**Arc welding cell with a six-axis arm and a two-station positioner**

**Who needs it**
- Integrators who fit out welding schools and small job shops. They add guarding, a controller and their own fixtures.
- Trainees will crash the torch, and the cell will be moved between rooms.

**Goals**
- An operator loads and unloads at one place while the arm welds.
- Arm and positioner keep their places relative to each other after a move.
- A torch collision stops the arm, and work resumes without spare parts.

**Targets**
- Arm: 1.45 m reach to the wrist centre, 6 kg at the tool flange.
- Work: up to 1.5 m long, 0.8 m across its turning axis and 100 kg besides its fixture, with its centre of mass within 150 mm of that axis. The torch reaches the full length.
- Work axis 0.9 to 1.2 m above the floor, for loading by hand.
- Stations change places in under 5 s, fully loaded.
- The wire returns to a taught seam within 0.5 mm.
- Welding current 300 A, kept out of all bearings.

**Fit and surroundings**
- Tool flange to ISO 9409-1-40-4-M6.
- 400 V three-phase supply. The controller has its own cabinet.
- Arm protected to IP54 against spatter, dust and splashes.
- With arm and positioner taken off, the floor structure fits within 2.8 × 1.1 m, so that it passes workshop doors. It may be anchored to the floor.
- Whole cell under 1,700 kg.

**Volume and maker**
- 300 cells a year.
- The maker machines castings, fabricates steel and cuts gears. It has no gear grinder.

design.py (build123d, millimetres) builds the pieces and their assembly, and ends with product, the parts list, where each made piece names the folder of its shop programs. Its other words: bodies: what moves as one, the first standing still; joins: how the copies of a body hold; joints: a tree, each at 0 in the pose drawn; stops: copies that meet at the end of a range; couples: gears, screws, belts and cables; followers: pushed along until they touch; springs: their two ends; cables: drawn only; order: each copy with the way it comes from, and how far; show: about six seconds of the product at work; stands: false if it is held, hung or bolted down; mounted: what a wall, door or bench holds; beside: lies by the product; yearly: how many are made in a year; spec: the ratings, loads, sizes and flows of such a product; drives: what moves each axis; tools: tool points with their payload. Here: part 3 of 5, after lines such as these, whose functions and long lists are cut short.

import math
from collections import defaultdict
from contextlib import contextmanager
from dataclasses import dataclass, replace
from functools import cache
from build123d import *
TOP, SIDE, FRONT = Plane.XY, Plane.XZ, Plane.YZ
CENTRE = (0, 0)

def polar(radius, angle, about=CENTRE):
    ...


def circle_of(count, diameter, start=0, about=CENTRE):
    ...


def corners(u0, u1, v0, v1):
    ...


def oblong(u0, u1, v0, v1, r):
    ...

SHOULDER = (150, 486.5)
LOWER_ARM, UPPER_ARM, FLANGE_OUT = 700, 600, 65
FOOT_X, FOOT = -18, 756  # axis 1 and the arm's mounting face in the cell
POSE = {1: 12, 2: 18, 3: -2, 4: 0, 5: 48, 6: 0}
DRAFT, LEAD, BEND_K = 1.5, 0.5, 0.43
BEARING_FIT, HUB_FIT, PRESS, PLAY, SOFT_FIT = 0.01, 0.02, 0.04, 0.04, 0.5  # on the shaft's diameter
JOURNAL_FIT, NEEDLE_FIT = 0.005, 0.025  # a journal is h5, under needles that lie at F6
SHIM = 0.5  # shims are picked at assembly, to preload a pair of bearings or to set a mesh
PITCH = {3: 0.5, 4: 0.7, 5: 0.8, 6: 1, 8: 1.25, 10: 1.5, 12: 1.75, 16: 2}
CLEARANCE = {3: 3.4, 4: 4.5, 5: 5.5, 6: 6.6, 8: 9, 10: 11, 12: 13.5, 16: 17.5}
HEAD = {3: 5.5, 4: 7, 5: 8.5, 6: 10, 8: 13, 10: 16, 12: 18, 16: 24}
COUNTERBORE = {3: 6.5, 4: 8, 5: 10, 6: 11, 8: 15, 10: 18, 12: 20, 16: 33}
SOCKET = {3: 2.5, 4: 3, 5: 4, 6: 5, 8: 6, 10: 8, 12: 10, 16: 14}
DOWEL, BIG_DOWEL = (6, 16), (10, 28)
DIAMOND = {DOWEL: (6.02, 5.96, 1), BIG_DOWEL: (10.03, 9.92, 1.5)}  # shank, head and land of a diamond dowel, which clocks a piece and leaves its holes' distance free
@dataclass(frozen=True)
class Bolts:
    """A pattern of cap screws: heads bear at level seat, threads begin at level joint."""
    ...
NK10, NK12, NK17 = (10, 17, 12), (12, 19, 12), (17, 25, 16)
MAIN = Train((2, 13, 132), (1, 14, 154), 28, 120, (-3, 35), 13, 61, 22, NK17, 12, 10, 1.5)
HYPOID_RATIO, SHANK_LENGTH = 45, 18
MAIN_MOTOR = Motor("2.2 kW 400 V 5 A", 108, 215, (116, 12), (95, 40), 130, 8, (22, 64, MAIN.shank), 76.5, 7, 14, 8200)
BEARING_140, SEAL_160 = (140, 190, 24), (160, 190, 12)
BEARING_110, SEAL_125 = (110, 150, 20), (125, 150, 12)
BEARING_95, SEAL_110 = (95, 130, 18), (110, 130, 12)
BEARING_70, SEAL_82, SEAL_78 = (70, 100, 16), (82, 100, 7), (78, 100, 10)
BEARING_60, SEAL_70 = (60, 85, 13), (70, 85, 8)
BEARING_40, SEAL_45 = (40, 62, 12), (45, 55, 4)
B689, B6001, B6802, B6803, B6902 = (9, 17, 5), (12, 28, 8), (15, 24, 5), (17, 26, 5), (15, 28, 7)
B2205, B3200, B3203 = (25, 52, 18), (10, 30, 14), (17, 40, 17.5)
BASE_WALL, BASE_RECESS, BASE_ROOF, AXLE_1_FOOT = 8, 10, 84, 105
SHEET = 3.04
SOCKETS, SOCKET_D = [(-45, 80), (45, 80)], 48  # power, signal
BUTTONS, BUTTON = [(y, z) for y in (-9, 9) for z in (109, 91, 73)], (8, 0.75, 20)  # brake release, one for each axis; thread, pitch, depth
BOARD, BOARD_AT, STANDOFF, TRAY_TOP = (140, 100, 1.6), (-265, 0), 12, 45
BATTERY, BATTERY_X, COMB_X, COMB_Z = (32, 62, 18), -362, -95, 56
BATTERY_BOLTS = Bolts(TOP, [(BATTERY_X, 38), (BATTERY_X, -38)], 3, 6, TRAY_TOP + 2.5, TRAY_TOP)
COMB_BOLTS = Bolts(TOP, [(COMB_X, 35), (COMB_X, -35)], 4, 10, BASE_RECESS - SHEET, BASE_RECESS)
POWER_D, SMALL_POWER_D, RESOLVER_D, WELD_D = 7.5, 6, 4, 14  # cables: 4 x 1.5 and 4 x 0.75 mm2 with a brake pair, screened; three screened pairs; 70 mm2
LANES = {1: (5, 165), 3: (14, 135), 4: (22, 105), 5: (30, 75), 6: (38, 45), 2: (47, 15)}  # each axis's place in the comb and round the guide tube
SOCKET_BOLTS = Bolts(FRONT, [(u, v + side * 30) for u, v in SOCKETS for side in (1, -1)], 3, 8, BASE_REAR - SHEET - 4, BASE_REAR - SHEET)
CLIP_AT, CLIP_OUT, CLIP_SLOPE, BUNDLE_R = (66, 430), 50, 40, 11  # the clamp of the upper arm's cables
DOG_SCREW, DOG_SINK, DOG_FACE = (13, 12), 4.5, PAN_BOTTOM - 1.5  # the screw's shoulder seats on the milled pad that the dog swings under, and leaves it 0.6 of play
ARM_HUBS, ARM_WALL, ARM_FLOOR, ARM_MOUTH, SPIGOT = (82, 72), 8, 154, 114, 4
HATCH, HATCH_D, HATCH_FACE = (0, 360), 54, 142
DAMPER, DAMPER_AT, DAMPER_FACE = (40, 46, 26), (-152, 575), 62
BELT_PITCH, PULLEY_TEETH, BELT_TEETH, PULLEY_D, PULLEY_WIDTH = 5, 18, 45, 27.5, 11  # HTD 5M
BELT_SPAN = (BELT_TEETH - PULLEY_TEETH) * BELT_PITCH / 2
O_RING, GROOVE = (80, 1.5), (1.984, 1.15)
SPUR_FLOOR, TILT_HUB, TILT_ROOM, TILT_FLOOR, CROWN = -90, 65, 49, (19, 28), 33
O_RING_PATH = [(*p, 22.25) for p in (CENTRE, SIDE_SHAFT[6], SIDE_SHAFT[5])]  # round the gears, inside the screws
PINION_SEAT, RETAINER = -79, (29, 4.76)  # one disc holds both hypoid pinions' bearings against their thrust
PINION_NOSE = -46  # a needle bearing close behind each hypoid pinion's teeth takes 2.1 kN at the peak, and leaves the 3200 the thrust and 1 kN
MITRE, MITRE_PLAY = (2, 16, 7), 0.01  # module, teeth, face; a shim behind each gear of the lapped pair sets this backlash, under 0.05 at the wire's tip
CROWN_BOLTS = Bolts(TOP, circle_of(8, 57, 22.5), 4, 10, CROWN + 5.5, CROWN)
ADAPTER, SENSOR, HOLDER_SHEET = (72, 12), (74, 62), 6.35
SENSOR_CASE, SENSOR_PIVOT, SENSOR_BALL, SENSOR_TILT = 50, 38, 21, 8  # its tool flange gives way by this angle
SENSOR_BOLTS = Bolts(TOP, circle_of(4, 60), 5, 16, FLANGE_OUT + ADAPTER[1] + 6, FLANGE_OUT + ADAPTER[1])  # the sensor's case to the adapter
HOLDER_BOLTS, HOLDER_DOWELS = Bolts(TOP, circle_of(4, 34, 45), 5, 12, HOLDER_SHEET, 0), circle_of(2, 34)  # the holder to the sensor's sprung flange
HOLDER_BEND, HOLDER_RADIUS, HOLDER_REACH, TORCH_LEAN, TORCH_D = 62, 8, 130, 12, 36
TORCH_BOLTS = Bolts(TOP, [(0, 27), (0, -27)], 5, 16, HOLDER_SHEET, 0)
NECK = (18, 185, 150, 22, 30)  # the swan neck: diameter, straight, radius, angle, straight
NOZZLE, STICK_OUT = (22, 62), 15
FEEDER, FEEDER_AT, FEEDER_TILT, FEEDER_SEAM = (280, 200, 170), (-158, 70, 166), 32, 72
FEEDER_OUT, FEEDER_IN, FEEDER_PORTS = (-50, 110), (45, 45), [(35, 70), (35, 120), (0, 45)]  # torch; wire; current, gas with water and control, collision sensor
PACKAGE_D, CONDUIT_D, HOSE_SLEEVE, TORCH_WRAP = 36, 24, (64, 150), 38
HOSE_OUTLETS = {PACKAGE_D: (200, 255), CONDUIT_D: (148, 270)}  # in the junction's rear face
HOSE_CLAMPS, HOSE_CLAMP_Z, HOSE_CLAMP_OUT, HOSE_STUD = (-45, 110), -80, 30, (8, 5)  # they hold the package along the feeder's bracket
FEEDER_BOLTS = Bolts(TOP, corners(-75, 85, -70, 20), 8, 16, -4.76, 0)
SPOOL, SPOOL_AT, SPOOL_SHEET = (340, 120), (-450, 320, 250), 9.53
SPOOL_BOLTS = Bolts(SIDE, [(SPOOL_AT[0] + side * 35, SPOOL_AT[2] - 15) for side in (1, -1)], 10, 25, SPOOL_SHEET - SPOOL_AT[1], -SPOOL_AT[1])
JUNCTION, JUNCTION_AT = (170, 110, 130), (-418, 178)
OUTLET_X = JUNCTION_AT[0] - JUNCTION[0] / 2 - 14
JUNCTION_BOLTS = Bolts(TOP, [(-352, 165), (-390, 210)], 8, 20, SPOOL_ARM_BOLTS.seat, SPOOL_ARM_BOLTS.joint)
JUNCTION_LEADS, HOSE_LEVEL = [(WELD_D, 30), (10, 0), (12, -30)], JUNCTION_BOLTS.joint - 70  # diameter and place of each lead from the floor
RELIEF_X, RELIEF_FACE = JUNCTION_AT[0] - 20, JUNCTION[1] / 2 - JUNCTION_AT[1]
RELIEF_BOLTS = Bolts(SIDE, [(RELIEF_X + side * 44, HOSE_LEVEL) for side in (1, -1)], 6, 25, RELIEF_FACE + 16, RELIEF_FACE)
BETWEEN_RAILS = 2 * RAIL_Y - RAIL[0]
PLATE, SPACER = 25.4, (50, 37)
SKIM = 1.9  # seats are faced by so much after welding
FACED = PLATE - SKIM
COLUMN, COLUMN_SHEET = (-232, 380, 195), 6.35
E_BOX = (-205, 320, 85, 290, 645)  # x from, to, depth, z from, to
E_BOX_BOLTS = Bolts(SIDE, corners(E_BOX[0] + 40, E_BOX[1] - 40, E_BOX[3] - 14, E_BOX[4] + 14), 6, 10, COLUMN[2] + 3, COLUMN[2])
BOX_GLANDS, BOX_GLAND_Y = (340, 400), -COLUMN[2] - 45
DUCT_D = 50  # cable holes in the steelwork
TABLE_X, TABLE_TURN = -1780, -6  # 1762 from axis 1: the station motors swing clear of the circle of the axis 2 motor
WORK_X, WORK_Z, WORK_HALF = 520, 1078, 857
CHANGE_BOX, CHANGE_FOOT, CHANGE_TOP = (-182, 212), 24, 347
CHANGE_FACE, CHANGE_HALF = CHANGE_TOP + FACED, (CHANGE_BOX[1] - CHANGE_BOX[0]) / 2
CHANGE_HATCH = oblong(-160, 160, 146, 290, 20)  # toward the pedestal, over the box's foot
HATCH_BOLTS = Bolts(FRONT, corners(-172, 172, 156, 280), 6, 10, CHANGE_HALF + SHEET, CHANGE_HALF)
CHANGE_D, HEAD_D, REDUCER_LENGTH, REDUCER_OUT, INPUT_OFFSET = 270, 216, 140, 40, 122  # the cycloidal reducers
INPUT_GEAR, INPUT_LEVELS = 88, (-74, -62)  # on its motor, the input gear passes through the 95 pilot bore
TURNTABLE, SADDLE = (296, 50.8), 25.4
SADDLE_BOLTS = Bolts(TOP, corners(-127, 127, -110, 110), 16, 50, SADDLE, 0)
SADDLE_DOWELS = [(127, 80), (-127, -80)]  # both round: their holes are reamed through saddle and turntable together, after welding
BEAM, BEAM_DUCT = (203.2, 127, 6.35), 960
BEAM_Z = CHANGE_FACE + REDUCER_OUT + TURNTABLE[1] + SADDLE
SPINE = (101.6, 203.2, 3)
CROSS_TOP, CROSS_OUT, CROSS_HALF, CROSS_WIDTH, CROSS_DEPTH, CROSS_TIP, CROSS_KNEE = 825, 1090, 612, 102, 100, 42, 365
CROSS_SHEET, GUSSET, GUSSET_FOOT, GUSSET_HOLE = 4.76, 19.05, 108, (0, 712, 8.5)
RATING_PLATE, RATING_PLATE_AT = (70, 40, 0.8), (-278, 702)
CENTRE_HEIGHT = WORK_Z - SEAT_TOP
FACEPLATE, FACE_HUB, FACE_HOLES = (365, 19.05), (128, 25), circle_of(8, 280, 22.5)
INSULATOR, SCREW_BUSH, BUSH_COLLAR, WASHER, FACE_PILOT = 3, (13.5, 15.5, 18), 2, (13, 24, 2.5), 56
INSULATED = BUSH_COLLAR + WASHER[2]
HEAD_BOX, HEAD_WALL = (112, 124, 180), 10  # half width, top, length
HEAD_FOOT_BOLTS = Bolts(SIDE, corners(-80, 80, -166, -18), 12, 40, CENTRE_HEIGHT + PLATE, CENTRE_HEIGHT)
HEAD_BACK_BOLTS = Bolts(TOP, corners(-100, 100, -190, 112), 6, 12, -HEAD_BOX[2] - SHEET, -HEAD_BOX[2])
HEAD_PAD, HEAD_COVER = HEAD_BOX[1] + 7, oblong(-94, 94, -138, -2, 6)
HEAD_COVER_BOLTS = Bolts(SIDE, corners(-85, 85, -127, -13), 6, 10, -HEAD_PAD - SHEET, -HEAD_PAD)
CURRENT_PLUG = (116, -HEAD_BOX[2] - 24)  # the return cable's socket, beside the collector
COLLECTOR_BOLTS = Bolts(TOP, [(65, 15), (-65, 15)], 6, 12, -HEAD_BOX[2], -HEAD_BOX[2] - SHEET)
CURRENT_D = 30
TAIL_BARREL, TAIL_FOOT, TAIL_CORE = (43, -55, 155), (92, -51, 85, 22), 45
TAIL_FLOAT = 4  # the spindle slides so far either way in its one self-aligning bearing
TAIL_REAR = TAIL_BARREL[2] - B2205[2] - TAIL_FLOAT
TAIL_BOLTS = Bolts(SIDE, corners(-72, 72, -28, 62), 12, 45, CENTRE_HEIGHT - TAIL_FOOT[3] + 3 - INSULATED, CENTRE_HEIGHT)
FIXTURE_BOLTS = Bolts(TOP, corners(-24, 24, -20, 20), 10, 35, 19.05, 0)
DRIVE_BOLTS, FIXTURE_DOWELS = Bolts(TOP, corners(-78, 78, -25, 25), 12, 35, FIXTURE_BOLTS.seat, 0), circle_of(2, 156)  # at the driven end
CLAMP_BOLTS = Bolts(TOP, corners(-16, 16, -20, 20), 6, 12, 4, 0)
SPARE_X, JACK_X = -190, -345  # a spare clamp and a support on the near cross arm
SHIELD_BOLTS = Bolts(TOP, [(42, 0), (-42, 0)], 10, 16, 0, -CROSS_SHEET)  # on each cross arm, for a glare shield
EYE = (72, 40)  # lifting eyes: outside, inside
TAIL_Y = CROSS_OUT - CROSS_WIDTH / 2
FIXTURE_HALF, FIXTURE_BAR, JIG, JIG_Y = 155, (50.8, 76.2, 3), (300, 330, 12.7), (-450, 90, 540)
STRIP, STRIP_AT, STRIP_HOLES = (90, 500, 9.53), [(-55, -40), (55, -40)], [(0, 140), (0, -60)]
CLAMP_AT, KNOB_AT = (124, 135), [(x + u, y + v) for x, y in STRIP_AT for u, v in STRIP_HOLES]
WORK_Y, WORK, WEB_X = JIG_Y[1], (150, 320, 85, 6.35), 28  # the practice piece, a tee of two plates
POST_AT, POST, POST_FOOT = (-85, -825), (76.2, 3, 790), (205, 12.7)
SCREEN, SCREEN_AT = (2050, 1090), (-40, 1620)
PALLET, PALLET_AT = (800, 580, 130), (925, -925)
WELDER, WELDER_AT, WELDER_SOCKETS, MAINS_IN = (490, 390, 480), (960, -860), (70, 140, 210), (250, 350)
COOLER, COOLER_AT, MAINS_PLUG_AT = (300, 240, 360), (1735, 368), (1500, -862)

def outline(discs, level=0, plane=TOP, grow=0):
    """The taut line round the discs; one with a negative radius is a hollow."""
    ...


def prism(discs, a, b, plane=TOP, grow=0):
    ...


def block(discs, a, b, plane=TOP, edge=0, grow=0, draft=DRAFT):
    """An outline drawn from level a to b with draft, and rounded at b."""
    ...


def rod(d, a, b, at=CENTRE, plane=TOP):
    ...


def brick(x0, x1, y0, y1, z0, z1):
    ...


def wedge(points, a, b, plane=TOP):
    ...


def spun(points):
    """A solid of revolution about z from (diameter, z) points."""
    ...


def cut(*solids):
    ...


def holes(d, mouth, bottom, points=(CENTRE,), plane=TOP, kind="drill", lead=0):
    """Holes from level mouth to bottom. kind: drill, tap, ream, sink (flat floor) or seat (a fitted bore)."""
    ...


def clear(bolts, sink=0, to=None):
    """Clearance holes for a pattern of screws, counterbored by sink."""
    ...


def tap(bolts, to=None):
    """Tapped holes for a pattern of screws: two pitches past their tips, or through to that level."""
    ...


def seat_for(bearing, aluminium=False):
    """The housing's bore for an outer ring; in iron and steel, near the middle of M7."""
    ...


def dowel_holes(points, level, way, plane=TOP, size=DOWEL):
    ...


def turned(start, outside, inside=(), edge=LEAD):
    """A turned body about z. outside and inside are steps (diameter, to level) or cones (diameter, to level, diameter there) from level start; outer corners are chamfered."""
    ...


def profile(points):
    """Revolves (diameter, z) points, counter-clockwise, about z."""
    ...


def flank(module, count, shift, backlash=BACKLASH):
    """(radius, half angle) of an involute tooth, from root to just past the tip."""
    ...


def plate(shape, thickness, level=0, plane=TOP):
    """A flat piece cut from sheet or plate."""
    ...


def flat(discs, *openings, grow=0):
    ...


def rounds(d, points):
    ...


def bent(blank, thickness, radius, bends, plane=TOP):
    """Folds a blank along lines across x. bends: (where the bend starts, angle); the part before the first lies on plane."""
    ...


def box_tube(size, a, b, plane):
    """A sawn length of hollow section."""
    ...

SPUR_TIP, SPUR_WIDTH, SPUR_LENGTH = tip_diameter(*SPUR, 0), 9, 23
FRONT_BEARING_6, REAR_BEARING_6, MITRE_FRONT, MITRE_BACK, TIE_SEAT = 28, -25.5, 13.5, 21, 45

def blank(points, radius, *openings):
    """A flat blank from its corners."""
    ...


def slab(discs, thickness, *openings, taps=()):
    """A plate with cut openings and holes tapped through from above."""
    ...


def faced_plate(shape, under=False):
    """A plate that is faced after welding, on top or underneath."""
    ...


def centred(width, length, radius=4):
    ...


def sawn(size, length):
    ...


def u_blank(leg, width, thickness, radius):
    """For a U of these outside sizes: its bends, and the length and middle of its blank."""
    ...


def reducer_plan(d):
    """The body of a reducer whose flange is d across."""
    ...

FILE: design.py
def case_bolts(d):
    return Bolts(TOP, [*[polar(d / 2 - 11, a) for a in (-5, 55, 125, 185)], *[(side * 63, -INPUT_OFFSET - 65) for side in (1, -1)]], 10, 30, 14, 0)


def output_bolts(d, grip, length):
    return Bolts(TOP, circle_of(6, d - 116), 12, length, REDUCER_OUT + grip, REDUCER_OUT)


def case_dowels(d):
    return [polar(d / 2 - 11, angle) for angle in (25, 155)]


HUB_FACE = REDUCER_OUT + FACE_HUB[1]
TURN_BOLTS, HUB_BOLTS = output_bolts(CHANGE_D, 36, 55), output_bolts(HEAD_D, FACE_HUB[1] + INSULATED, 50)
FACE_BOLTS, TURN_DOWELS = Bolts(TOP, circle_of(6, 106, 30), 10, 25, HUB_FACE + 8, HUB_FACE), circle_of(2, CHANGE_D - 116, 30)


def change_shell(hatch):
    bends, length, middle = u_blank(CHANGE_HALF, BETWEEN_RAILS, COLUMN_SHEET, 10)
    opening = [outline([(middle + y, -z, r) for y, z, r in CHANGE_HATCH[::-1]])] * hatch
    with BuildPart() as shell:
        bent(Face(Wire.make_polygon(corners(0, length, CHANGE_FOOT - CHANGE_TOP, 0)), opening), COLUMN_SHEET, 10, bends, Plane((0, -BETWEEN_RAILS / 2, 0), x_dir=(1, 0, 0), z_dir=(0, 1, 0)))
        if hatch:
            tap(HATCH_BOLTS, CHANGE_HALF - COLUMN_SHEET)
    return shell.part


def make_change_shell():
    return change_shell(hatch=False)


def make_hatch_shell():
    return change_shell(hatch=True)


def make_change_hatch():  # the way to the motor's plugs and the station cables
    return slab([(y, z, r + 22) for y, z, r in CHANGE_HATCH], SHEET, *rounds(CLEARANCE[HATCH_BOLTS.d], HATCH_BOLTS.points))


def make_change_lid():
    opening = [(u, v, r + 1.5) for u, v, r in reducer_plan(CHANGE_D)]
    with BuildPart() as lid:
        faced_plate(flat(oblong(-BETWEEN_RAILS / 2, BETWEEN_RAILS / 2, -CHANGE_BOX[1], -CHANGE_BOX[0], 16), opening))
        holes(10, FACED, 0, case_bolts(CHANGE_D).points, kind="tap")
        dowel_holes(case_dowels(CHANGE_D), FACED, -1, size=BIG_DOWEL)
    return lid.part


def make_turntable():
    side, thick = TURNTABLE
    with BuildPart() as table:
        plate(flat(centred(side, side, 20), *rounds(DUCT_D + 30, [CENTRE])), thick, REDUCER_OUT)
        clear(TURN_BOLTS, REDUCER_OUT + thick - TURN_BOLTS.seat)
        holes(BIG_DOWEL[0], REDUCER_OUT + thick, REDUCER_OUT, TURN_DOWELS, kind="ream")
        tap(replace(SADDLE_BOLTS, plane=TOP.offset(REDUCER_OUT + thick)))
        dowel_holes(SADDLE_DOWELS, REDUCER_OUT + thick, -1, size=BIG_DOWEL)
    return table.part


def make_saddle():
    with BuildPart() as saddle:
        plate(flat(centred(TURNTABLE[0], TURNTABLE[0], 20), *rounds(DUCT_D + 10, [CENTRE]), *rounds(CLEARANCE[16], SADDLE_BOLTS.points)), SADDLE)
        holes(BIG_DOWEL[0], SADDLE, 0, SADDLE_DOWELS, kind="ream")
    return saddle.part


BEAM_HALF = CROSS_OUT - CROSS_SHEET - GUSSET


def make_beam():
    with BuildPart() as beam:
        box_tube(BEAM, -BEAM_HALF, BEAM_HALF, TOP)
        holes(DUCT_D, BEAM[1] / 2, BEAM[1] / 2 - BEAM[2], plane=SIDE)
        for side in (1, -1):
            holes(DUCT_D, side * BEAM[0] / 2, side * (BEAM[0] / 2 - BEAM[2]), [(0, side * BEAM_DUCT)], FRONT)
    return beam.part


def make_spine():
    return sawn(SPINE, 2 * (CROSS_OUT - CROSS_WIDTH))


def make_gusset():
    low, knee, top = BEAM_Z - 4, CROSS_TOP - CROSS_DEPTH - 25, CROSS_TOP - 14
    with BuildPart() as gusset:
        plate(blank([(-GUSSET_FOOT, low), (GUSSET_FOOT, low), (CROSS_KNEE, knee), (CROSS_KNEE, top), (-CROSS_KNEE, top), (-CROSS_KNEE, knee)], 8, [GUSSET_HOLE]), GUSSET)
    return gusset.part


def make_cross_arm():
    bends, length, middle = u_blank(CROSS_DEPTH, CROSS_WIDTH, CROSS_SHEET, 5)
    rise = CROSS_DEPTH - CROSS_TIP
    flank_edge = [(rise, CROSS_HALF), (0, CROSS_KNEE), (0, -CROSS_KNEE), (rise, -CROSS_HALF)]
    screws = rounds(CLEARANCE[6], [(middle + v, SPARE_X + u) for u, v in CLAMP_BOLTS.points]) + rounds(CLEARANCE[10], [(middle + v, u) for u, v in [(JACK_X, 0), *SHIELD_BOLTS.points]])
    shape = Face(Wire.make_polygon(flank_edge + [(length - x, -y) for x, y in flank_edge]), [outline(hole) for hole in screws])
    with BuildPart() as arm:
        bent(shape, CROSS_SHEET, 5, bends, Plane((0, -CROSS_WIDTH / 2, -CROSS_DEPTH), x_dir=(0, 0, 1), z_dir=(0, 1, 0)))
    return arm.part


def make_cross_arm_floor():
    return slab(oblong(8, CROSS_HALF - CROSS_KNEE + 4, CROSS_SHEET - CROSS_WIDTH / 2, CROSS_WIDTH / 2 - CROSS_SHEET, 3), CROSS_SHEET)


HEAD_SOLE, TAIL_SOLE = oblong(-HEAD_BOX[0], HEAD_BOX[0], -HEAD_BOX[2] - 6, 4, 6), oblong(-TAIL_FOOT[0], *TAIL_FOOT[:3], 6)


def make_headstock_seat():
    with BuildPart() as seat:
        faced_plate(flat(HEAD_SOLE), under=True)
        holes(CLEARANCE[HEAD_FOOT_BOLTS.d], SKIM, PLATE, HEAD_FOOT_BOLTS.points)
    return seat.part


def make_headstock_shim():  # picked to bring the work axis level
    return slab(HEAD_SOLE, SKIM, *rounds(CLEARANCE[HEAD_FOOT_BOLTS.d], HEAD_FOOT_BOLTS.points))


def make_tailstock_seat():
    with BuildPart() as seat:
        faced_plate(flat(TAIL_SOLE), under=True)
        holes(TAIL_BOLTS.d, SKIM, PLATE, TAIL_BOLTS.points, kind="tap")
    return seat.part


def make_tailstock_insulator():
    return slab(TAIL_SOLE, SKIM, *rounds(CLEARANCE[TAIL_BOLTS.d], TAIL_BOLTS.points))


@cache
def headstock_skin():
    """About the work axis, z, which points to the work; y is up."""
    half, top, length = HEAD_BOX
    box = block(oblong(-half, half, -CENTRE_HEIGHT - 20, top, 14), 0, -length, draft=1) + block(oblong(-97, 97, top - 20, top + 20, 6), 0, 40 - length, edge=2, draft=1)
    return box & brick(-200, 200, -CENTRE_HEIGHT, HEAD_PAD, -length, 0)


@cache
def headstock_room():
    half, top, length = HEAD_BOX
    room = block(oblong(-half, half, 14 - CENTRE_HEIGHT, top, 26), -length - 4, -26, edge=4, grow=-HEAD_WALL - 3, draft=0.5)
    return room - [rod(22, -length - 5, 0, p) for p in HEAD_BACK_BOLTS.points] + prism(reducer_plan(HEAD_D), 4, -30, grow=2)


def make_headstock():
    with BuildPart() as box:
        add(headstock_skin())
        cut(headstock_room())
        for bolts in (case_bolts(HEAD_D), HEAD_FOOT_BOLTS, HEAD_BACK_BOLTS, HEAD_COVER_BOLTS):
            tap(bolts)
        holes(DUCT_D, -HEAD_PAD, HEAD_WALL + 6 - HEAD_BOX[1], [(0, -70)], SIDE, "sink")  # the reducer is greased through it
        dowel_holes(case_dowels(HEAD_D), 0, -1, size=BIG_DOWEL)
    return box.part


def make_headstock_cover():
    return slab(HEAD_COVER, SHEET, *rounds(CLEARANCE[HEAD_COVER_BOLTS.d], HEAD_COVER_BOLTS.points))


def make_headstock_back():
    half, top, low, gap = HEAD_BOX[0] - 4, HEAD_BOX[1] - 4, 4 - CENTRE_HEIGHT, MAIN_MOTOR.side / 2 + 7
    side = [(gap, gap - INPUT_OFFSET), (gap, low), (half, low), (half, top)]
    shape = blank(side + [(-u, v) for u, v in side[::-1]], 5, *rounds(CLEARANCE[6], HEAD_BACK_BOLTS.points + COLLECTOR_BOLTS.points), *rounds(CURRENT_D + 14, [CENTRE]))
    with BuildPart() as back:
        plate(shape, SHEET, HEAD_BACK_BOLTS.seat)
    return back.part


def make_hub_insulator():  # its two spigots centre the hub on the reducer's bore
    face, spigot = REDUCER_OUT + INSULATOR, DUCT_D - HUB_FIT
    with BuildPart() as disc:
        turned(REDUCER_OUT - 2 * SPIGOT, [(spigot, REDUCER_OUT), (FACE_HUB[0] + 6, face), (spigot, face + SPIGOT)], [(CURRENT_D + 6, face + SPIGOT)])
        holes(CLEARANCE[HUB_BOLTS.d], face, REDUCER_OUT, HUB_BOLTS.points)
    return disc.part


def make_faceplate_hub():
    back, end = REDUCER_OUT + INSULATOR, HUB_FACE + 2 * SPIGOT
    with BuildPart() as hub:
        turned(back, [(FACE_HUB[0], HUB_FACE), (FACE_PILOT - PLAY, end)], [(DUCT_D, back + SPIGOT + 1), (CURRENT_D, end)])
        holes(SCREW_BUSH[1], HUB_FACE, back, HUB_BOLTS.points)
        tap(FACE_BOLTS, back)
    return hub.part


def make_current_shaft():  # takes the welding current past the bearings
    with BuildPart() as shaft:
        turned(HEAD_BACK_BOLTS.seat - 25, [(CURRENT_D + PRESS, REDUCER_OUT + FACE_HUB[1])])
    return shaft.part


def make_faceplate():
    face = HUB_FACE + FACEPLATE[1]
    with BuildPart() as disc:
        plate(flat([(0, 0, FACEPLATE[0] / 2)], *rounds(20, FACE_HOLES), *rounds(WASHER[1] + 4, HUB_BOLTS.points)), FACEPLATE[1], HUB_FACE)
        holes(FACE_PILOT, face, HUB_FACE, kind="seat")
        clear(FACE_BOLTS, face - FACE_BOLTS.seat)
        holes(DRIVE_BOLTS.d, face, HUB_FACE, DRIVE_BOLTS.points, kind="tap")
        dowel_holes(FIXTURE_DOWELS, face, -1, size=BIG_DOWEL)
    return disc.part


@cache
def tailstock_skin():
    """About the work axis, z, which points to the work; y is up."""
    (radius, rear, front), (half, foot_rear, foot_front, thick) = TAIL_BARREL, TAIL_FOOT
    foot, column = oblong(-half, half, -CENTRE_HEIGHT - 12, thick - CENTRE_HEIGHT, 6), [(20, -20, 9), (-20, -20, 9), (-42, 12 - CENTRE_HEIGHT, 9), (42, 12 - CENTRE_HEIGHT, 9)]
    with BuildPart() as skin:
        for barrel_end, foot_end, column_end in ((rear, foot_rear, -42), (front, foot_front, 62)):
            add(block([(0, 0, radius + 1)], 0, barrel_end, draft=1))
            add(block(column, 0, column_end, edge=5))
            add(block(foot, 0, foot_end, edge=2, draft=1))
        cut(brick(-200, 200, -400, -CENTRE_HEIGHT, -200, 200))
    return skin.part


def tailstock_rooms():
    """The barrel's core, and the hollow of the column, which is open at the foot."""
    column = Solid.make_loft([outline(oblong(-40, 40, -30, 50, 10), CENTRE_HEIGHT + 4, SIDE), outline(oblong(-20, 20, -27, 47, 10), 48, SIDE)], ruled=True)
    return rod(TAIL_CORE, TAIL_BARREL[1] - 1, TAIL_BARREL[2] + 1), column


def make_tailstock():
    _, rear, front = TAIL_BARREL
    with BuildPart() as stock:
        add(tailstock_skin())
        cut(*tailstock_rooms())
        holes(seat_for(B2205), front, front - B2205[2], kind="seat", lead=LEAD)
        holes(seat_for(B2205), rear, rear + 6, kind="seat", lead=LEAD)
        spot = TAIL_BOLTS.seat + INSULATED
        holes(WASHER[1] + 4, spot - 3, spot, TAIL_BOLTS.points, SIDE, "sink")
        holes(SCREW_BUSH[1], spot, TAIL_BOLTS.joint, TAIL_BOLTS.points, SIDE)
    return stock.part


def make_tail_spindle():
    front, face, journal = TAIL_BARREL[2], TAIL_Y - WORK_HALF, B2205[0] - HUB_FIT
    with BuildPart() as spindle:
        turned(TAIL_REAR, [(journal, front + TAIL_FLOAT), (33, front + 5), (86, face)])
        holes(FIXTURE_BOLTS.d, face, front + 5, FIXTURE_BOLTS.points, kind="tap")
        holes(10, TAIL_REAR, TAIL_REAR + 21, kind="tap")
    return spindle.part


def make_fixture_end():
    with BuildPart() as piece:
        plate(flat(centred(2 * FIXTURE_HALF, FIXTURE_BAR[1] + 10)), FIXTURE_BOLTS.seat)
        clear(FIXTURE_BOLTS)
        clear(DRIVE_BOLTS)
        holes(BIG_DOWEL[0], FIXTURE_BOLTS.seat, 0, FIXTURE_DOWELS, kind="ream")
    return piece.part


def make_fixture_bar():
    return sawn(FIXTURE_BAR, 2 * (WORK_HALF - FIXTURE_BOLTS.seat))


def make_jig_plate():
    return slab(centred(*JIG[:2]), JIG[2], taps=[(6, [(CLAMP_AT[0] + u, CLAMP_AT[1] + v) for u, v in CLAMP_BOLTS.points]), (10, KNOB_AT)])


def make_jig_strip():
    return slab(centred(*STRIP[:2]), STRIP[2], *rounds(CLEARANCE[10], STRIP_HOLES))


# ======== Made pieces: service post and screen
POST_TOOLS = {"Torch cleaner": (-95, 0), "Tool centre gauge": (25, 0), "Wire cutter": (-200, 0)}
POST_BOLTS = Bolts(TOP, [(0, 52), (0, -52)], 8, 20, -9.53, 0)


def make_post_foot():
    return slab(centred(POST_FOOT[0], POST_FOOT[0]), POST_FOOT[1], *rounds(14, corners(-78, 78, -78, 78)))


def make_post():
    return sawn((POST[0], POST[0], POST[1]), POST[2])


def make_post_rib():
    with BuildPart() as rib:
        plate(Face(Wire.make_polygon([(0, 0), (40, 0), (40, 6), (6, 45), (0, 45)])), 6.35)
    return rib.part


def make_post_head():
    return slab(oblong(-240, 100, -68, 68, 8), -POST_BOLTS.seat, *rounds(CLEARANCE[8], [(x + u, y + v) for x, y in POST_TOOLS.values() for u, v in POST_BOLTS.points]))


SCREEN_TUBE = (38.1, 38.1, 1.9)


def make_screen_rail():
    return sawn(SCREEN_TUBE, SCREEN[0])


def make_screen_stile():
    return sawn(SCREEN_TUBE, SCREEN[1] - 2 * SCREEN_TUBE[0])


def make_screen_sheet():
    return slab(centred(SCREEN[0] - 30, SCREEN[1] - 30), 1.9)


# ======== Bought pieces
def ring(bore, outside, width):
    with BuildPart() as piece:
        profile(corners(bore, outside, 0, width))
    return piece.part


def hexagon(across, a, b):
    return wedge(circle_of(6, across / math.cos(math.pi / 6)), a, b)


def cap_screw(d, length):
    with BuildPart() as screw:
        profile([(0, -length), (d, -length), (d, 0), (HEAD[d], 0), (HEAD[d], d), (0, d)])
        cut(hexagon(SOCKET[d], 0.45 * d, d))
    return screw.part


def hex_nut(d, across, height):
    return hexagon(across, 0, height) - rod(d, 0, height)


def make_motor_nut():
    return hex_nut(4, 7, 4.6) + ring(4, 10, 1)


def hardened_pin(d, length):
    with BuildPart() as pin:
        turned(0, [(d, length)], edge=2 * LEAD)
    return pin.part


def make_dog_screw():
    d, length = DOG_SCREW
    return spun([(0, -4.6), (20, -4.6), (20, 0), (d - PLAY, 0), (d - PLAY, length), (10, length), (10, length + 13.5), (0, length + 13.5)]) - brick(-11, 11, -1.25, 1.25, -5, -2.3)


def flanged_bush(bore, outside, length, collar, thick):
    """Its collar stands on z = 0, with a bell mouth."""
    return spun([(bore, -length), (outside, -length), (outside, 0), (collar, 0), (collar, thick), (bore + thick, thick), (bore + thick / 3, 0.8 * thick), (bore, thick / 3)])


def make_brake_button():
    d, _, depth = BUTTON
    return spun([(0, -depth), (d - 1.5, -depth), (d - 1.5, -10), (d, -10), (d, 0), (12, 0), (12, 2.5), (7, 2.5), (7, 2), (0, 2)])


def make_angle_plug():
    """It stands on its socket's origin, and its cable leaves toward y."""
    d = SOCKET_D - 8
    body = rod(d, 10, 26) - brick(-2.2, 2.2, 16.8, 24, 0, 26) + block([(0, 0, SOCKET_D / 2 - 2)], 26, 60, edge=10, draft=0)
    return body + rod(28, 0, -58, (0, 43), SIDE)


def make_earth_lug():
    """Its barrel points to -x."""
    return ring(6.4, 11, 1) + brick(-9, -4, -2, 2, 0, 1) + brick(-9, -7, -2, 2, 0, 3.6) + rod(5, -16, -7, (0, 3.6), FRONT)


def make_battery_pack():
    width, length, height = BATTERY
    ears = prism([(*p, 6) for p in BATTERY_BOLTS.points], TRAY_TOP, BATTERY_BOLTS.seat) - [rod(CLEARANCE[3], TRAY_TOP, BATTERY_BOLTS.seat, p) for p in BATTERY_BOLTS.points]
    return ears + Pos(BATTERY_X, 0) * prism(centred(width, length, 8), TRAY_TOP, TRAY_TOP + height)


def make_o_ring():
    path = outline(O_RING_PATH)
    return Solid.sweep(Face(Wire.make_circle(O_RING[1] / 2, Plane(path @ 0, z_dir=path % 0))), path)


def set_screw(d, length):
    return rod(d, -length, 0) - hexagon(d / 2, -length / 2, 0)


def inner_ring(bore, outside, width):
    race = bore + (outside - bore) / 3
    return spun([(bore + 0.6, 0), (race, 0), (race, width), (bore + 0.6, width), (bore, width - 0.3), (bore, 0.3)])


def outer_ring(bore, outside, width):
    """With the balls and cage, which stand back from its faces."""
    race, lip = bore + (outside - bore) / 3 + 0.06, outside - 0.3 * (outside - bore)
    return spun([(lip, 0), (outside, 0), (outside, width), (lip, width), (lip, width - 0.3), (race, width - 0.3), (race, 0.3), (lip, 0.3)])


def lip_seal(bore, outside, width):
    wall = (outside - bore) / 4
    return spun([(bore + wall / 2, 0), (outside, 0), (outside, width), (outside - wall, width), (outside - wall, width / 3), (bore + 1.5 * wall, width / 3), (bore + wall, 0.8 * width), (bore, 0.8 * width), (bore, 0.6 * width)])


def motor_section(motor, a, b):
    """Square, with the corners scooped out over the screws."""
    scoops = [rod(COUNTERBORE[motor.screw] + 0.14 * motor.side, a, b, p) for p in circle_of(4, motor.circle + 0.1 * motor.side, 45)]
    return prism(centred(motor.side, motor.side, motor.side / 9), a, b) - scoops


def motor_case(motor):
    """Flange on z = 0, shaft toward -z."""
    (side, thick), (pilot, nose) = motor.flange, motor.pilot
    step = min(nose, 8)
    with BuildPart() as case:
        add(prism(centred(side, side, side / 9), 0, thick))
        add(motor_section(motor, thick, 0.6 * motor.length))
        add(spun([(0, 0), (pilot - PLAY, 0), (pilot - PLAY, -step), *[(0.8 * pilot, -step), (0.5 * pilot, -nose)] * (nose > step), (0, -nose)]))
        cut(rod(motor.shaft[0] + 0.1, -nose, motor.length), rod(motor.side / 2 + 1, thick + 4, 0.55 * motor.length))
        cut(*[rod(CLEARANCE[motor.screw], 0, thick, p) for p in circle_of(4, motor.circle, 45)])
    return case.part


def motor_brake(motor):
    a, b = 0.6 * motor.length, 0.8 * motor.length
    return motor_section(replace(motor, side=motor.side - 2), a, b) - rod(motor.shaft[0] + 0.1, a, b) - rod(0.6 * motor.side + 1, a + 6, a + 12)


def motor_plug(motor, which):
    """The mouth of the power plug (1) or the resolver plug (-1)."""
    return motor.side / 2 + 6, which * 0.12 * motor.side, 0.9 * motor.length

def motor_resolver(motor):
    a, b, half = 0.8 * motor.length, motor.length, motor.side / 2
    with BuildPart() as cap:
        add(block([(0, 0, 0.88 * half)], a, b, edge=4))
        add(prism(oblong(0, half, -0.52 * half, 0.52 * half, 3), a, b - 2))
        for which in (1, -1):
            x, y, z = motor_plug(motor, which)
            add(rod(0.2 * motor.side, half, x, (y, z), FRONT))
        cut(rod(motor.shaft[0] + 1, a, b - 8))
        cut(*[rod(0.09 * motor.side, b - 3, b, p) - rod(0.065 * motor.side, b - 3, b, p) for p in circle_of(4, 0.62 * motor.side, 45)])  # round its four screw heads
    return cap.part


def motor_rotor(motor):
    d, length, bore = motor.shaft
    with BuildPart() as rotor:
        add(rod(d, -length, motor.length - 10))
        add(rod(motor.side / 2, motor.flange[1] + 4.2, 0.55 * motor.length - 0.2))
        add(rod(0.6 * motor.side, 0.6 * motor.length + 6.2, 0.6 * motor.length + 11.8))  # brake disc
        cut(rod(bore, -length, SHANK_LENGTH - length))
    return rotor.part


def make_belt():
    line = [(0, 0, PULLEY_D / 2), (BELT_SPAN, 0, PULLEY_D / 2)]
    with BuildPart() as belt:
        add(prism(line, 0, 9, grow=1.7) - prism(line, 0, 9))
        add([rod(3, 0, 9, (BELT_SPAN / 2 + k * BELT_PITCH, side * (PULLEY_D / 2 - 0.5))) for k in range(-4, 5) for side in (1, -1)])
    return belt.part


def make_hypoid_pinion():
    shoulder = PINION_SEAT + B3200[2] + SHIM
    start, seat, journal = SPUR_FLOOR - SPUR_LENGTH, B3200[0] + BEARING_FIT, NK12[0] - JOURNAL_FIT
    return spun([(0, start), (seat, start), (seat, shoulder), (14, shoulder), (14, shoulder + 5), (journal, shoulder + 5), (journal, PINION_NOSE), (11.2, -42), (8.8, -31.5), (0, -31.5)])


def make_hypoid_wheel():
    back = CROWN_BOLTS.seat
    wheel = spun([(TILT_ROOM, CROWN), (86, CROWN), (86, back + 2), (82, back + 4), (68, back + 4), (66, back), (TILT_ROOM, back)])
    return wheel - [rod(CLEARANCE[4], CROWN, back, p) for p in CROWN_BOLTS.points]


def make_mitre_gear():
    """The apex of its pitch cone is the origin; a gap lies toward x."""
    module, count, face = MITRE
    radius, slant, bore = module * count / 2, math.sqrt(0.5), B6001[0] + BEARING_FIT - PRESS
    small, virtual = 1 - face * slant / radius, count / slant
    side = [polar(r, 180 / virtual - half) for r, half in flank(module, virtual, 0, MITRE_PLAY / 2 / module)]
    side = [(x - radius / slant, y) for x, y in side + [(side[-1][0] + 0.5, side[-1][1])]]
    sections = []
    for k in (small - 0.05, 1.05):
        left, right = ([Vector(radius + h * slant, way * y, radius - h * slant) * k for h, y in side] for way in (1, -1))
        lines = [left[:2], right[:2], left[-2:], right[-2:], (left[0], right[0]), (left[-1], right[-1])]
        sections.append(Wire([Edge.make_line(*line) for line in lines] + [Edge.make_three_point_arc(*run[i:i + 3]) for run in (left, right) for i in (1, 3)]))
    gap = Solid.make_loft(sections, ruled=True)
    tip, back = (2 * (radius + module * slant), radius - module * slant), radius + 2.2
    with BuildPart() as gear:
        profile([(bore, MITRE_FRONT), (2 * (2 * radius * small - MITRE_FRONT), MITRE_FRONT), (tip[0] * small, tip[1] * small), tip, (2 * (2 * radius - back), back), (18, back), (18, MITRE_BACK - SHIM), (bore, MITRE_BACK - SHIM)])
        cut(*[Rot(0, 0, k * 360 / count) * gap for k in range(count)])
    return gear.part


def reducer_output(d, gap=0):
    face, wheel, (low, high) = d - 80 + 2 * gap, 2 * (INPUT_OFFSET - 0.25 + gap) - INPUT_GEAR, INPUT_LEVELS
    body = spun([(0, low - gap), (wheel, low - gap), (wheel, high + 2 - gap), (face, high + 2 - gap), (face, -20 - gap), (face + 14, -20 - gap), (face + 14, 10 + gap), (face, 10 + gap), (face, REDUCER_OUT), (0, REDUCER_OUT)])
    pins = [rod(BIG_DOWEL[0], REDUCER_OUT - BIG_DOWEL[1] / 2, REDUCER_OUT, p) for p in TURN_DOWELS] * (d == CHANGE_D)
    return body if gap else body - [rod(DUCT_D, -80, REDUCER_OUT), *pins, *[rod(12, REDUCER_OUT - 24, REDUCER_OUT, p) for p in output_bolts(d, 0, 0).points]]


def reducer_case(d):
    at, rear = (0, -INPUT_OFFSET), -REDUCER_LENGTH
    with BuildPart() as case:
        add(prism(reducer_plan(d), rear, 0))
        add(prism(reducer_plan(d), 0, case_bolts(d).seat, grow=24))
        add(rod(d - 50, 0, REDUCER_OUT - 12))
        cut(reducer_output(d, 0.05))
        cut(*[rod(BIG_DOWEL[0], 0, 20, p) for p in case_dowels(d)])
        cut(rod(DUCT_D, rear, 0), rod(MAIN_MOTOR.pilot[0], rear, INPUT_LEVELS[1] + 1, at))
        cut(*[rod(CLEARANCE[10], 0, 20, p) for p in case_bolts(d).points], *[rod(8, rear, rear + 16, p) for p in circle_of(4, MAIN_MOTOR.circle, 45, at)])
    return case.part


def diamond_dowel(d, length):
    """A round shank for a press fit, and a head that is relieved to two lands, which face along y."""
    (shank, head, land), neck = DIAMOND[d, length], length / 2 - LEAD
    corner = math.sqrt(head ** 2 - land ** 2) / 2
    relief = [(d / 3, 0), (land / 2, corner), (d, d), (d, -d), (land / 2, -corner)]
    with BuildPart() as pin:
        turned(0, [(shank, neck), (head, length)])
        cut(*[Rot(0, 0, turn) * wedge(relief, neck, length) for turn in (0, 180)])
    return pin.part


def make_reducer_input():
    return rod(INPUT_GEAR, *INPUT_LEVELS) + rod(MAIN.shank + HUB_FIT, MAIN_MOTOR.shaft[1] - SHANK_LENGTH - REDUCER_LENGTH, INPUT_LEVELS[0])


def make_socket():
    flange = prism([(0, 30, 7), (0, 0, SOCKET_D / 2 + 3), (0, -30, 7), (0, 0, SOCKET_D / 2 + 3)], 0, 4) - [rod(CLEARANCE[SOCKET_BOLTS.d], 0, 4, (0, v)) for v in (30, -30)]
    return flange + rod(SOCKET_D, 4, 26) + rod(SOCKET_D - 7, -16, 0) - (rod(SOCKET_D - 8, 10, 26) - brick(-2, 2, 17, 24, 0, 30))


def make_standoff():
    return hexagon(5.5, 0, STANDOFF) + rod(3, -4, 0) - rod(3, STANDOFF - 7, STANDOFF)


def grommet(d, leads, collar=0):
    """For a hole d across, with a way for each lead (diameter, place); it goes in toward -z."""
    body = rod(d + SOFT_FIT, -10, 3) + [rod(d + collar, 0, 3)] * bool(collar)
    return body - [rod(size, -10, 3, p) for size, p in leads] if leads else body


def lead_size(axis, which):
    return RESOLVER_D if which else POWER_D if axis < 3 else SMALL_POWER_D


def make_cable_comb():
    ways = [rod(lead_size(axis, which), COMB_X - 8, COMB_X + 8, ((-lane, lane)[which], COMB_Z), FRONT) for axis, (lane, _) in LANES.items() for which in (0, 1)]
    return brick(COMB_X - 7, COMB_X + 7, -56, 56, BASE_RECESS, COMB_Z + 9) - ways - tapped(COMB_BOLTS, 10)


def make_cable_clamp(out=CLIP_OUT):
    """Its ring lies about x; the stud points to -z."""
    inside = 2 * BUNDLE_R + SMALL_POWER_D
    return rod(inside + 6, -7, 7, (0, out), FRONT) + hexagon(10, 0, out) + rod(6, -7, 0) - rod(inside, -8, 8, (0, out), FRONT)


def make_hatch_plug():
    return spun([(0, -2), (HATCH_D + 4, -2), (HATCH_D + 5, 0), (HATCH_D + 0.5, 0), (HATCH_D + 0.5, 6), (HATCH_D - 1, 7), (HATCH_D - 5, 7), (HATCH_D - 5, 0), (0, 0)])


def make_damper():
    return block(centred(*DAMPER[:2], 6), 0, DAMPER[2], edge=2, draft=3) + rod(8, -12, 0)


def make_collision_sensor():
    d, floor = SENSOR[0], SENSOR_BOLTS.seat - SENSOR_BOLTS.joint
    with BuildPart() as case:
        profile([(0, 0), (d, 0), (d, SENSOR_CASE - 1), (d - 2, SENSOR_CASE), (0, SENSOR_CASE)])
        cut(Pos(0, 0, SENSOR_PIVOT) * Solid.make_sphere(SENSOR_BALL + HUB_FIT))
        cut(*[rod(CLEARANCE[5], 0, floor, p) + rod(HEAD[5] + 0.5, floor, SENSOR_CASE, p) for p in SENSOR_BOLTS.points])
    return case.part


def make_sensor_flange():
    """Its tool face is z = 0. A spring holds it on its seat in the case; it tilts away at 15 N m and opens the stop chain."""
    pivot = SENSOR_PIVOT - SENSOR[1]
    with BuildPart() as flange:
        profile([(0, pivot), (26, pivot), (26, -8), (46, -8), (46, 0), (0, 0)])
        add(Pos(0, 0, pivot) * Solid.make_sphere(SENSOR_BALL))
        cut(*tapped(HOLDER_BOLTS, 8), *[rod(DOWEL[0], -8, 0, p) for p in HOLDER_DOWELS])
    return flange.part


def make_torch_clamp():
    return spun([(TORCH_D, 0), (TORCH_D, -48), (50, -48), (66, -22), (66, 0)]) - [rod(5, -12, 0, p) for p in TORCH_BOLTS.points]


NECK_END = Pos(-NECK[2], 0, NECK[1]) * Rot(0, -NECK[3], 0) * Pos(NECK[2], 0, 0)


def make_torch():
    (d, straight, radius, angle, tail), (nozzle, length) = NECK, NOZZLE
    with BuildPart() as torch:
        profile([(0, -80), (30, -80), (TORCH_D, -55), (TORCH_D, 55), (24, 100), (d, 104), (d, straight), (0, straight)])
        add(Solid.revolve(Face(outline([(0, 0, d / 2)], straight)), angle, Axis((-radius, 0, straight), (0, -1, 0))))
        add(NECK_END * spun([(0, 0), (d, 0), (d, tail), (nozzle, tail), (nozzle, tail + length - 18), (16, tail + length), (1.2, tail + length), (1.2, tail + length + STICK_OUT), (0, tail + length + STICK_OUT)]))
    return torch.part


def tapped(bolts, depth):
    return [rod(bolts.d, bolts.joint, bolts.joint + bolts.way * depth, p, bolts.plane) for p in bolts.points]


def make_wire_feeder():
    length, width, height = FEEDER
    side = oblong(-length / 2, length / 2, 0, height, 30)
    with BuildPart() as feeder:
        for way in (1, -1):
            add(block(side, 0, way * (width / 2 - 6), SIDE, 14, draft=0))
        add(block(side, 10 - width / 2, -width / 2, SIDE, 4, -18))  # the door over the drive rolls
        cut(prism(side, -FEEDER_SEAM - 1, -FEEDER_SEAM + 1, SIDE, grow=1) - prism(side, -FEEDER_SEAM - 1, -FEEDER_SEAM + 1, SIDE, grow=-2))
        add([rod(12, 0, -width / 2 - 3, p, SIDE) for p in corners(34 - length / 2, length / 2 - 34, 34, height - 34)])  # its screws
        cut(*[brick(x - 4, x + 4, width / 2 - 2, width, 40, height - 40) for x in range(-80, 81, 32)])
        add(rod(46, 0, length / 2 + 22, FEEDER_OUT, FRONT))
        add([rod(20, 0, length / 2 + 14, p, FRONT) for p in FEEDER_PORTS])
        add(rod(34, 0, -length / 2 - 16, FEEDER_IN, FRONT))
        cut(*tapped(FEEDER_BOLTS, 14))
    return feeder.part


def make_rating_plate():
    return prism(centred(*RATING_PLATE[:2], 3), 0, RATING_PLATE[2])


def make_spool_case():
    d, width = SPOOL
    at, back = (SPOOL_AT[0], SPOOL_AT[2]), -SPOOL_AT[1]
    drum = block([(*at, d / 2)], back - 40, back, SIDE, 12, draft=4) + block([(*at, d / 2)], back - 40, back - width, SIDE, 28, draft=4)
    return drum + block([(*at, 45)], back - 60, back - width - 8, SIDE, 5) - tapped(SPOOL_BOLTS, 18)


def make_hose_junction():
    top = JUNCTION_BOLTS.joint
    box = block(centred(*JUNCTION[:2], 12), top, top - JUNCTION[2], edge=8, draft=0)
    outlets = [rod(d + 8, JUNCTION_AT[0], OUTLET_X, at, FRONT) for d, at in HOSE_OUTLETS.items()]
    return Pos(*JUNCTION_AT) * box + outlets - tapped(JUNCTION_BOLTS, 14) - tapped(RELIEF_BOLTS, 12)


def make_hose_clamp():
    """Its ring lies about x; the stud points to -z."""
    (d, length), at = HOSE_STUD, (0, HOSE_CLAMP_OUT)
    ears = brick(-10, 10, -PACKAGE_D / 2 - 14, PACKAGE_D / 2 + 14, HOSE_CLAMP_OUT - 3, HOSE_CLAMP_OUT + 3)
    return rod(PACKAGE_D + 8, -10, 10, at, FRONT) + ears + hexagon(13, 0, HOSE_CLAMP_OUT) + rod(d, -length, 0) - rod(PACKAGE_D, -11, 11, at, FRONT)


def make_junction_clamp():
    ways = [(d, (RELIEF_X - u, HOSE_LEVEL)) for d, u in JUNCTION_LEADS] + [(CLEARANCE[RELIEF_BOLTS.d], p) for p in RELIEF_BOLTS.points]
    bar = prism(oblong(RELIEF_X - 52, RELIEF_X + 52, HOSE_LEVEL - 15, HOSE_LEVEL + 15, 4), RELIEF_FACE, RELIEF_BOLTS.seat, SIDE)
    return bar - [rod(d, RELIEF_FACE, RELIEF_BOLTS.seat, p, SIDE) for d, p in ways]


def make_terminal_box():
    x0, x1, depth, z0, z1 = E_BOX
    back, side = COLUMN[2], oblong(x0, x1, z0, z1, 8)
    with BuildPart() as box:
        add(prism(side, back, back + depth - 16, SIDE, -3))
        add(block(side, back + depth - 16, back + depth, SIDE, 4, draft=0))  # door
        add([rod(d, back + depth, back + depth + 12, (x, z1 - 60), SIDE) for d, x in ((22, x1 - 185), (40, x1 - 50))])  # lock, stop button
        add(rod(36, x1 - 4, x1 + 20, (-back - 40, z1 - 130), FRONT))  # inlet for the cabinet's cable
        add([brick(70, 215, BOX_GLAND_Y - 15, BOX_GLAND_Y + 15, z0, z0 + 4), *[rod(26, x1 - 4, x1 + 10, (BOX_GLAND_Y, z), FRONT) for z in BOX_GLANDS]])  # cable entries
        add([prism(oblong(x - 16, x + 16, z0 - 28, z1 + 28, 5), back, E_BOX_BOLTS.seat, SIDE) for x in (x0 + 40, x1 - 40)])
        cut(*[rod(CLEARANCE[E_BOX_BOLTS.d], back, back + 4, p, SIDE) for p in E_BOX_BOLTS.points])
    return box.part


def make_current_collector():
    back, (x, z) = COLLECTOR_BOLTS.joint, CURRENT_PLUG
    with BuildPart() as collector:
        add(block(oblong(-100, 100, -54, 98, 6), back, back - 42, edge=3, draft=0))
        add(prism(oblong(90, x + 14, -10, 45, 4), z - 14, z + 14))
        add(rod(24, 0, 60, CURRENT_PLUG, SIDE))
        cut(rod(CURRENT_D + 0.2, -HEAD_BOX[2], back - 30), *tapped(COLLECTOR_BOLTS, 12))
    return collector.part


def make_lifting_eye():
    outside, inside = EYE
    return spun([(0, 0), (40, 0), (40, 6), (24, 14), (0, 14)]) + Pos(0, 0, outside / 2 + 3) * Rot(90, 0, 90) * Solid.make_torus((outside + inside) / 4, (outside - inside) / 4)


def make_work_piece():
    width, length, height, sheet = WORK
    half = length / 2 - 10
    web = prism([(-half, sheet, 2), (half, sheet, 2), (half - 50, height - 45, 45), (50 - half, height - 45, 45)], WEB_X, WEB_X + sheet, FRONT)
    return prism(centred(width, length), 0, sheet) + web - [rod(CLEARANCE[10], 0, sheet, p) for p in KNOB_AT[:2]]


def clamp_handle(lean):
    """Where the handle stands, from upright when the clamp is shut."""
    return Pos(4, 0, 40) * Rot(0, lean, 0)


def toggle_clamp_body(lean):
    """Shut, its pad bears on work that is one sheet thick, toward -x."""
    bar = prism([(-78, 44, 8), (0, 44, 8)], -6, 6, SIDE) + rod(8, WORK[3], 66, (-70, 0)) + rod(18, WORK[3], WORK[3] + 10, (-70, 0))
    with BuildPart() as clamp:
        add(prism(centred(48, 56), 0, 4))
        if lean:  # the spare one has a long foot
            add(prism(oblong(22, 128, -14, 14, 4), 0, 16))
        add(prism([(-14, 8, 6), (14, 8, 6), (10, 52, 8), (-10, 46, 8)], -9, 9, SIDE))
        add(bar.rotate(Axis((0, 0, 44), (0, 1, 0)), 1.5 * lean))
        add(clamp_handle(lean) * brick(-7, 7, -5, 5, 0, 78))
        cut(*[rod(CLEARANCE[6], 0, 4, p) for p in CLAMP_BOLTS.points])
    return clamp.part


def make_clamp_grip():
    return spun([(0, 78), (22, 78), (20, 90), (27, 135), (24, 168), (14, 174), (0, 174)])


def star(level):
    return block([(0, 0, 28)], level, level + 18, edge=6) - [rod(20, level - 1, level + 20, p) for p in circle_of(5, 64)] + rod(22, level - 15, level)


def make_star_knob():
    return star(52) + spun([(0, -20), (10, -20), (10, 0), (24, 0), (24, 10), (12, 12), (12, 40), (0, 40)])


def make_screw_jack():
    return star(84) + spun([(0, -16), (10, -16), (10, 0), (38, 0), (38, 16), (20, 22), (14, 22), (14, 70), (0, 70)])


def make_bar_clamp():
    """Shut on a bar of the fixture; its rail hangs on the -x side."""
    half = FIXTURE_BAR[1] / 2
    with BuildPart() as clamp:
        add([brick(-50, -32, -4, 4, -200, half + 16), brick(-50, 14, -8, 8, half, half + 18), brick(-54, 12, -8, 8, -half - 42, -half - 24)])
        add(spun([(0, -half - 130), (22, -half - 130), (22, -half - 60), (10, -half - 56), (10, -half - 6), (22, -half - 4), (22, -half), (0, -half)]))
    return clamp.part


def make_mains_plug():
    return spun([(0, 0), (64, 0), (64, 45), (84, 47), (84, 60), (74, 64), (70, 125), (46, 150), (40, 175), (0, 175)])


def post_tool(*bodies):
    with BuildPart() as tool:
        add(prism(centred(40, 128, 6), 0, 14))
        for body in bodies:
            add(body)
        cut(*tapped(POST_BOLTS, 14))
    return tool.part


def make_tool_centre_gauge():
    fork = prism([(20, 300, 112), (128, 366, 4), (-88, 366, 4)], -22, 22, SIDE) - prism([(32, 295, 62), (32, 400, 62)], -30, 30, SIDE)
    return post_tool(prism(oblong(-62, 75, -42, 42, 8), 10, 100), prism(oblong(-50, 60, -36, 36, 8), 100, 195), fork, brick(-92, -50, -22, 22, 130, 310), rod(30, 60, 150, (0, 150), FRONT))


def make_torch_cleaner():
    return post_tool(block(centred(92, 84, 10), 10, 100, edge=6), rod(18, 100, 122, (-20, 0)))


def make_wire_cutter():
    return post_tool(block(centred(78, 84, 8), 10, 120, edge=4), prism([(30, 128, 14), (30, 140, 14), (-62, 232, 16), (-92, 205, 12), (-30, 128, 14)], -26, 26, SIDE))


def make_pallet():
    length, width, height = PALLET
    with BuildPart() as pallet:
        for y in (0, (width - 90) / 2, width - 90):
            add(brick(0, length, y, y + 90, height - 40, height - 20))
            add([brick(x, x + 110, y, y + 90, 18, height - 40) for x in (0, (length - 110) / 2, length - 110)])
        add([brick(x, x + 110, 0, width, 0, 18) for x in (0, (length - 110) / 2, length - 110)])
        add([brick(k * (length - 110) / 4, k * (length - 110) / 4 + 110, 0, width, height - 20, height) for k in range(5)])
    return pallet.part


def make_welder_case():
    length, width, height = WELDER
    return prism(oblong(40, length - 20, 0, width, 6), 0, height - 50)


def make_welder_front():
    """Front, top and rear frame, with the air grille, control panel, sockets and handles."""
    length, width, height = WELDER
    with BuildPart() as front:
        add(prism([(10, 10, 10), (length - 10, 10, 10), (length - 20, height - 40, 20), (45, height - 40, 20), (10, 250, 10)], -2, 2 - width, SIDE))
        cut(brick(40, length - 20, -1, width + 1, -1, height - 50))
        cut(*[brick(-1, 14, 22 + 92 * i, 106 + 92 * i, 22 + 45 * j, 60 + 45 * j) for i in range(3) for j in range(5)])
        add([rod(36, -14, 10, (width - 48, z), FRONT) for z in WELDER_SOCKETS])
        cut(prism(oblong(24, width - 24, 268, 425, 10), -1, 60, FRONT) & wedge([(-20, 250), (4, 250), (30, 440), (-20, 440)], 0, -width, SIDE))  # the panel's recess
        add([rod(24, 0, 30, (y, 350), FRONT) for y in (110, 200, 290)])
        add(rod(22, -20, 20 - width, (50, height - 4), SIDE))  # the bar between the handles
        for y in (6, width - 34):
            add(prism(oblong(30, length - 10, height - 48, height + 14, 20), -y, -y - 28, SIDE) - prism(oblong(70, length - 50, height - 30, height - 4, 8), 0, -width, SIDE))
    return front.part


def make_cooler():
    length, width, height = COOLER
    box = block(oblong(0, length, 0, width, 12), 0, height, edge=8, draft=0) + rod(56, height, height + 24, (length / 2, width / 2))
    seam = brick(-1, length + 1, -1, width + 1, height - 32, height - 29) - prism(oblong(0, length, 0, width, 12), 0, height, grow=-2)
    gauge = brick(-1, 4, 100, 180, 240, 310)
    return box - [seam, gauge, *[brick(-1, 6, 30, width - 30, z, z + 12) for z in range(40, 220, 26)]]


# ======== Where the links stand
WORLD = Location()
BASE = Pos(FOOT_X, 0, FOOT) * Rot(0, 0, 180)
FRAME = BASE * Rot(0, 0, POSE[1])
ARM = FRAME * Pos(SHOULDER[0], 0, SHOULDER[1]) * Rot(0, POSE[2], 0)
HOUSE = ARM * Pos(0, 0, LOWER_ARM) * Rot(0, POSE[3], 0)
TUBE = HOUSE * Rot(POSE[4], 0, 0)
WRIST = TUBE * Pos(UPPER_ARM, 0, 0)
TILT = WRIST * Rot(0, POSE[5], 0)
TOOL = TILT * Rot(POSE[6], 0, 0)
CHANGE = Pos(TABLE_X, 0, 0)
TABLE = CHANGE * Rot(0, 0, TABLE_TURN)
POWER_SOURCE = Pos(*WELDER_AT, PALLET[2])


# ======== Parts list
ORANGE, DARK, GREY, BLACK = "#ee6418 paint", "#38393b paint", "#66686a paint", "#1c1c1e paint"
IRON, CAST_ALUMINIUM, ALUMINIUM, MILD = "ductile iron", "aluminium A356", "aluminium 6061-T6", "mild steel S235"
ALLOY, CASE_STEEL, SHAFT_STEEL, LAMINATE = "alloy steel 42CrMo4", "case-hardening steel 16MnCr5", "steel C45", "phenolic laminate"
PIECES, MODELS = {}, {}


def folder(name):
    return name.lower().replace(" ", "_")


def made(material, finish, *names):
    for name in names:
        PIECES[name], MODELS[name] = dict(folder=folder(name), material=material, finish=finish), globals()["make_" + folder(name)]


def bought(name, label, model=None, *sizes, **more):
    PIECES[name], MODELS[name] = dict(bought=label, **more), lambda: (model or globals()["make_" + folder(name)])(*sizes)
    return name


def thread(d, a, b, points=(CENTRE,), plane=TOP, male=False):
    return [{"male": male, "d": d, "pitch": PITCH[d], "from": plane.from_local_coords((*p, a)), "to": plane.from_local_coords((*p, b))} for p in points]


def threads_for(bolts, depth):
    return thread(bolts.d, bolts.joint, bolts.joint + bolts.way * depth, bolts.points, bolts.plane)


made(IRON, ORANGE, "Base", "Frame", "Gear pan", "Wrist housing")
made(IRON, GREY, "Headstock", "Tailstock")
made(CAST_ALUMINIUM, ORANGE, "Shoulder gear cover", "Side cover", "Lower arm", "Elbow housing", "Elbow gear cover", "Elbow hood", "Elbow nose", "Arm tube")
made(ALUMINIUM, ORANGE, "Arm cap", "Wrist cover")
made(ALUMINIUM, "aluminium", "Motor angle", "Torch adapter")
made(ALLOY, "steel", "Motor pulley 5", "Motor pulley 6", "Shaft pulley 5", "Shaft pulley 6")
made(ALLOY, "steel", "Main lay wheel", "Elbow lay wheel", "Roll lay wheel", "Centre gear 5", "Centre gear 6", "Side gear", "Tool flange", "Cross shaft", "Tilt trunnion", "Mitre shaft", "Outer shaft", "Inner shaft")
made(CASE_STEEL, "steel", "Main wheel", "Elbow wheel", "Roll wheel", "Main lay shaft", "Elbow lay shaft", "Roll lay shaft", "Main pinion", "Small pinion")
made(SHAFT_STEEL, "steel", "Axle 1", "Axle 2", "Axle 3", "Tail spindle", "Faceplate hub", "Gear spacer", "Mitre spacer")
made(SHAFT_STEEL, ORANGE, "Tilt housing", "Tube spindle")
made(SHAFT_STEEL, "steel", "Seal sleeve 1", "Seal sleeve 2", "Seal sleeve 3", "Axle collar 2", "Axle collar 3", "Spindle collar", "Shoulder ring", "Elbow ring")
made(SHAFT_STEEL, "blackened steel", "Stop dog")
made(LAMINATE, "#5a3a22 plastic", "Hub insulator", "Tailstock insulator")
made("spring steel", "blackened steel", "Main spring", "Elbow spring", "Roll spring")
made("copper", "copper", "Current shaft")
made("FR4", "green plastic", "Measurement board")
made(MILD, "zinc steel", "Bottom plate", "Guide tube", "Connector plate", "Board tray", "Torch holder", "Headstock shim")
made(MILD, "steel", "Bearing retainer", "Backing ring")
made(MILD, "steel", "Jig plate", "Fixture end")  # bare and oiled: the welding current passes through their faces
made(MILD, "blackened steel", "Faceplate")
made(MILD, BLACK, "Feeder bracket", "Spool bracket")
made(MILD, DARK, "Rail", "Rail cap", "Tie", "Floor foot", "Deck plate", "Pedestal pad", "Pedestal spacer", "Pedestal sole", "Pedestal shell", "Pedestal top", "Screen rail", "Screen stile", "Screen sheet")
made(MILD, ORANGE, "Change shell", "Hatch shell", "Change hatch", "Change lid", "Turntable", "Saddle", "Beam", "Gusset", "Cross arm", "Cross arm floor", "Headstock seat", "Tailstock seat", "Post foot", "Post", "Post rib")
made(MILD, GREY, "Spine", "Headstock back", "Headstock cover", "Fixture bar", "Jig strip", "Post head")

BEARINGS = {"71928": BEARING_140, "71922": BEARING_110, "71919": BEARING_95, "71914": BEARING_70, "71912": BEARING_60, "71908": BEARING_40, "61922": BEARING_110,
            "3200": B3200, "3203": B3203, "2205": B2205, "689": B689, "6001": B6001, "6802": B6802, "6803": B6803, "6902": B6902}
BEARING_KINDS = {"7": "angular contact", "6": "deep groove", "3": "double-row angular contact", "2": "sealed self-aligning"}
BEARING_SUFFIXES = dict.fromkeys(("689", "6802"), "-2RS C3")  # these run at motor speed, and their fits would use up a normal clearance
for number, sizes in BEARINGS.items():
    code = number + BEARING_SUFFIXES.get(number, "")
    label = f"BEARING {code}" if code[0] == "6" and len(code) == 4 else "{} ball bearing {} ({} x {} x {})".format(BEARING_KINDS[code[0]], code, *sizes)
    bought(f"Bearing {number} inner", label, inner_ring, *sizes, material="bearing steel 100Cr6", finish="steel")
    bought(f"Bearing {number} outer", label, outer_ring, *sizes, material="bearing steel 100Cr6", finish="steel")
SHIMS = {140: 155, 110: 122, 70: 80, 40: 44, 17: 24, 15: 21, 12: 18, 10: 16}
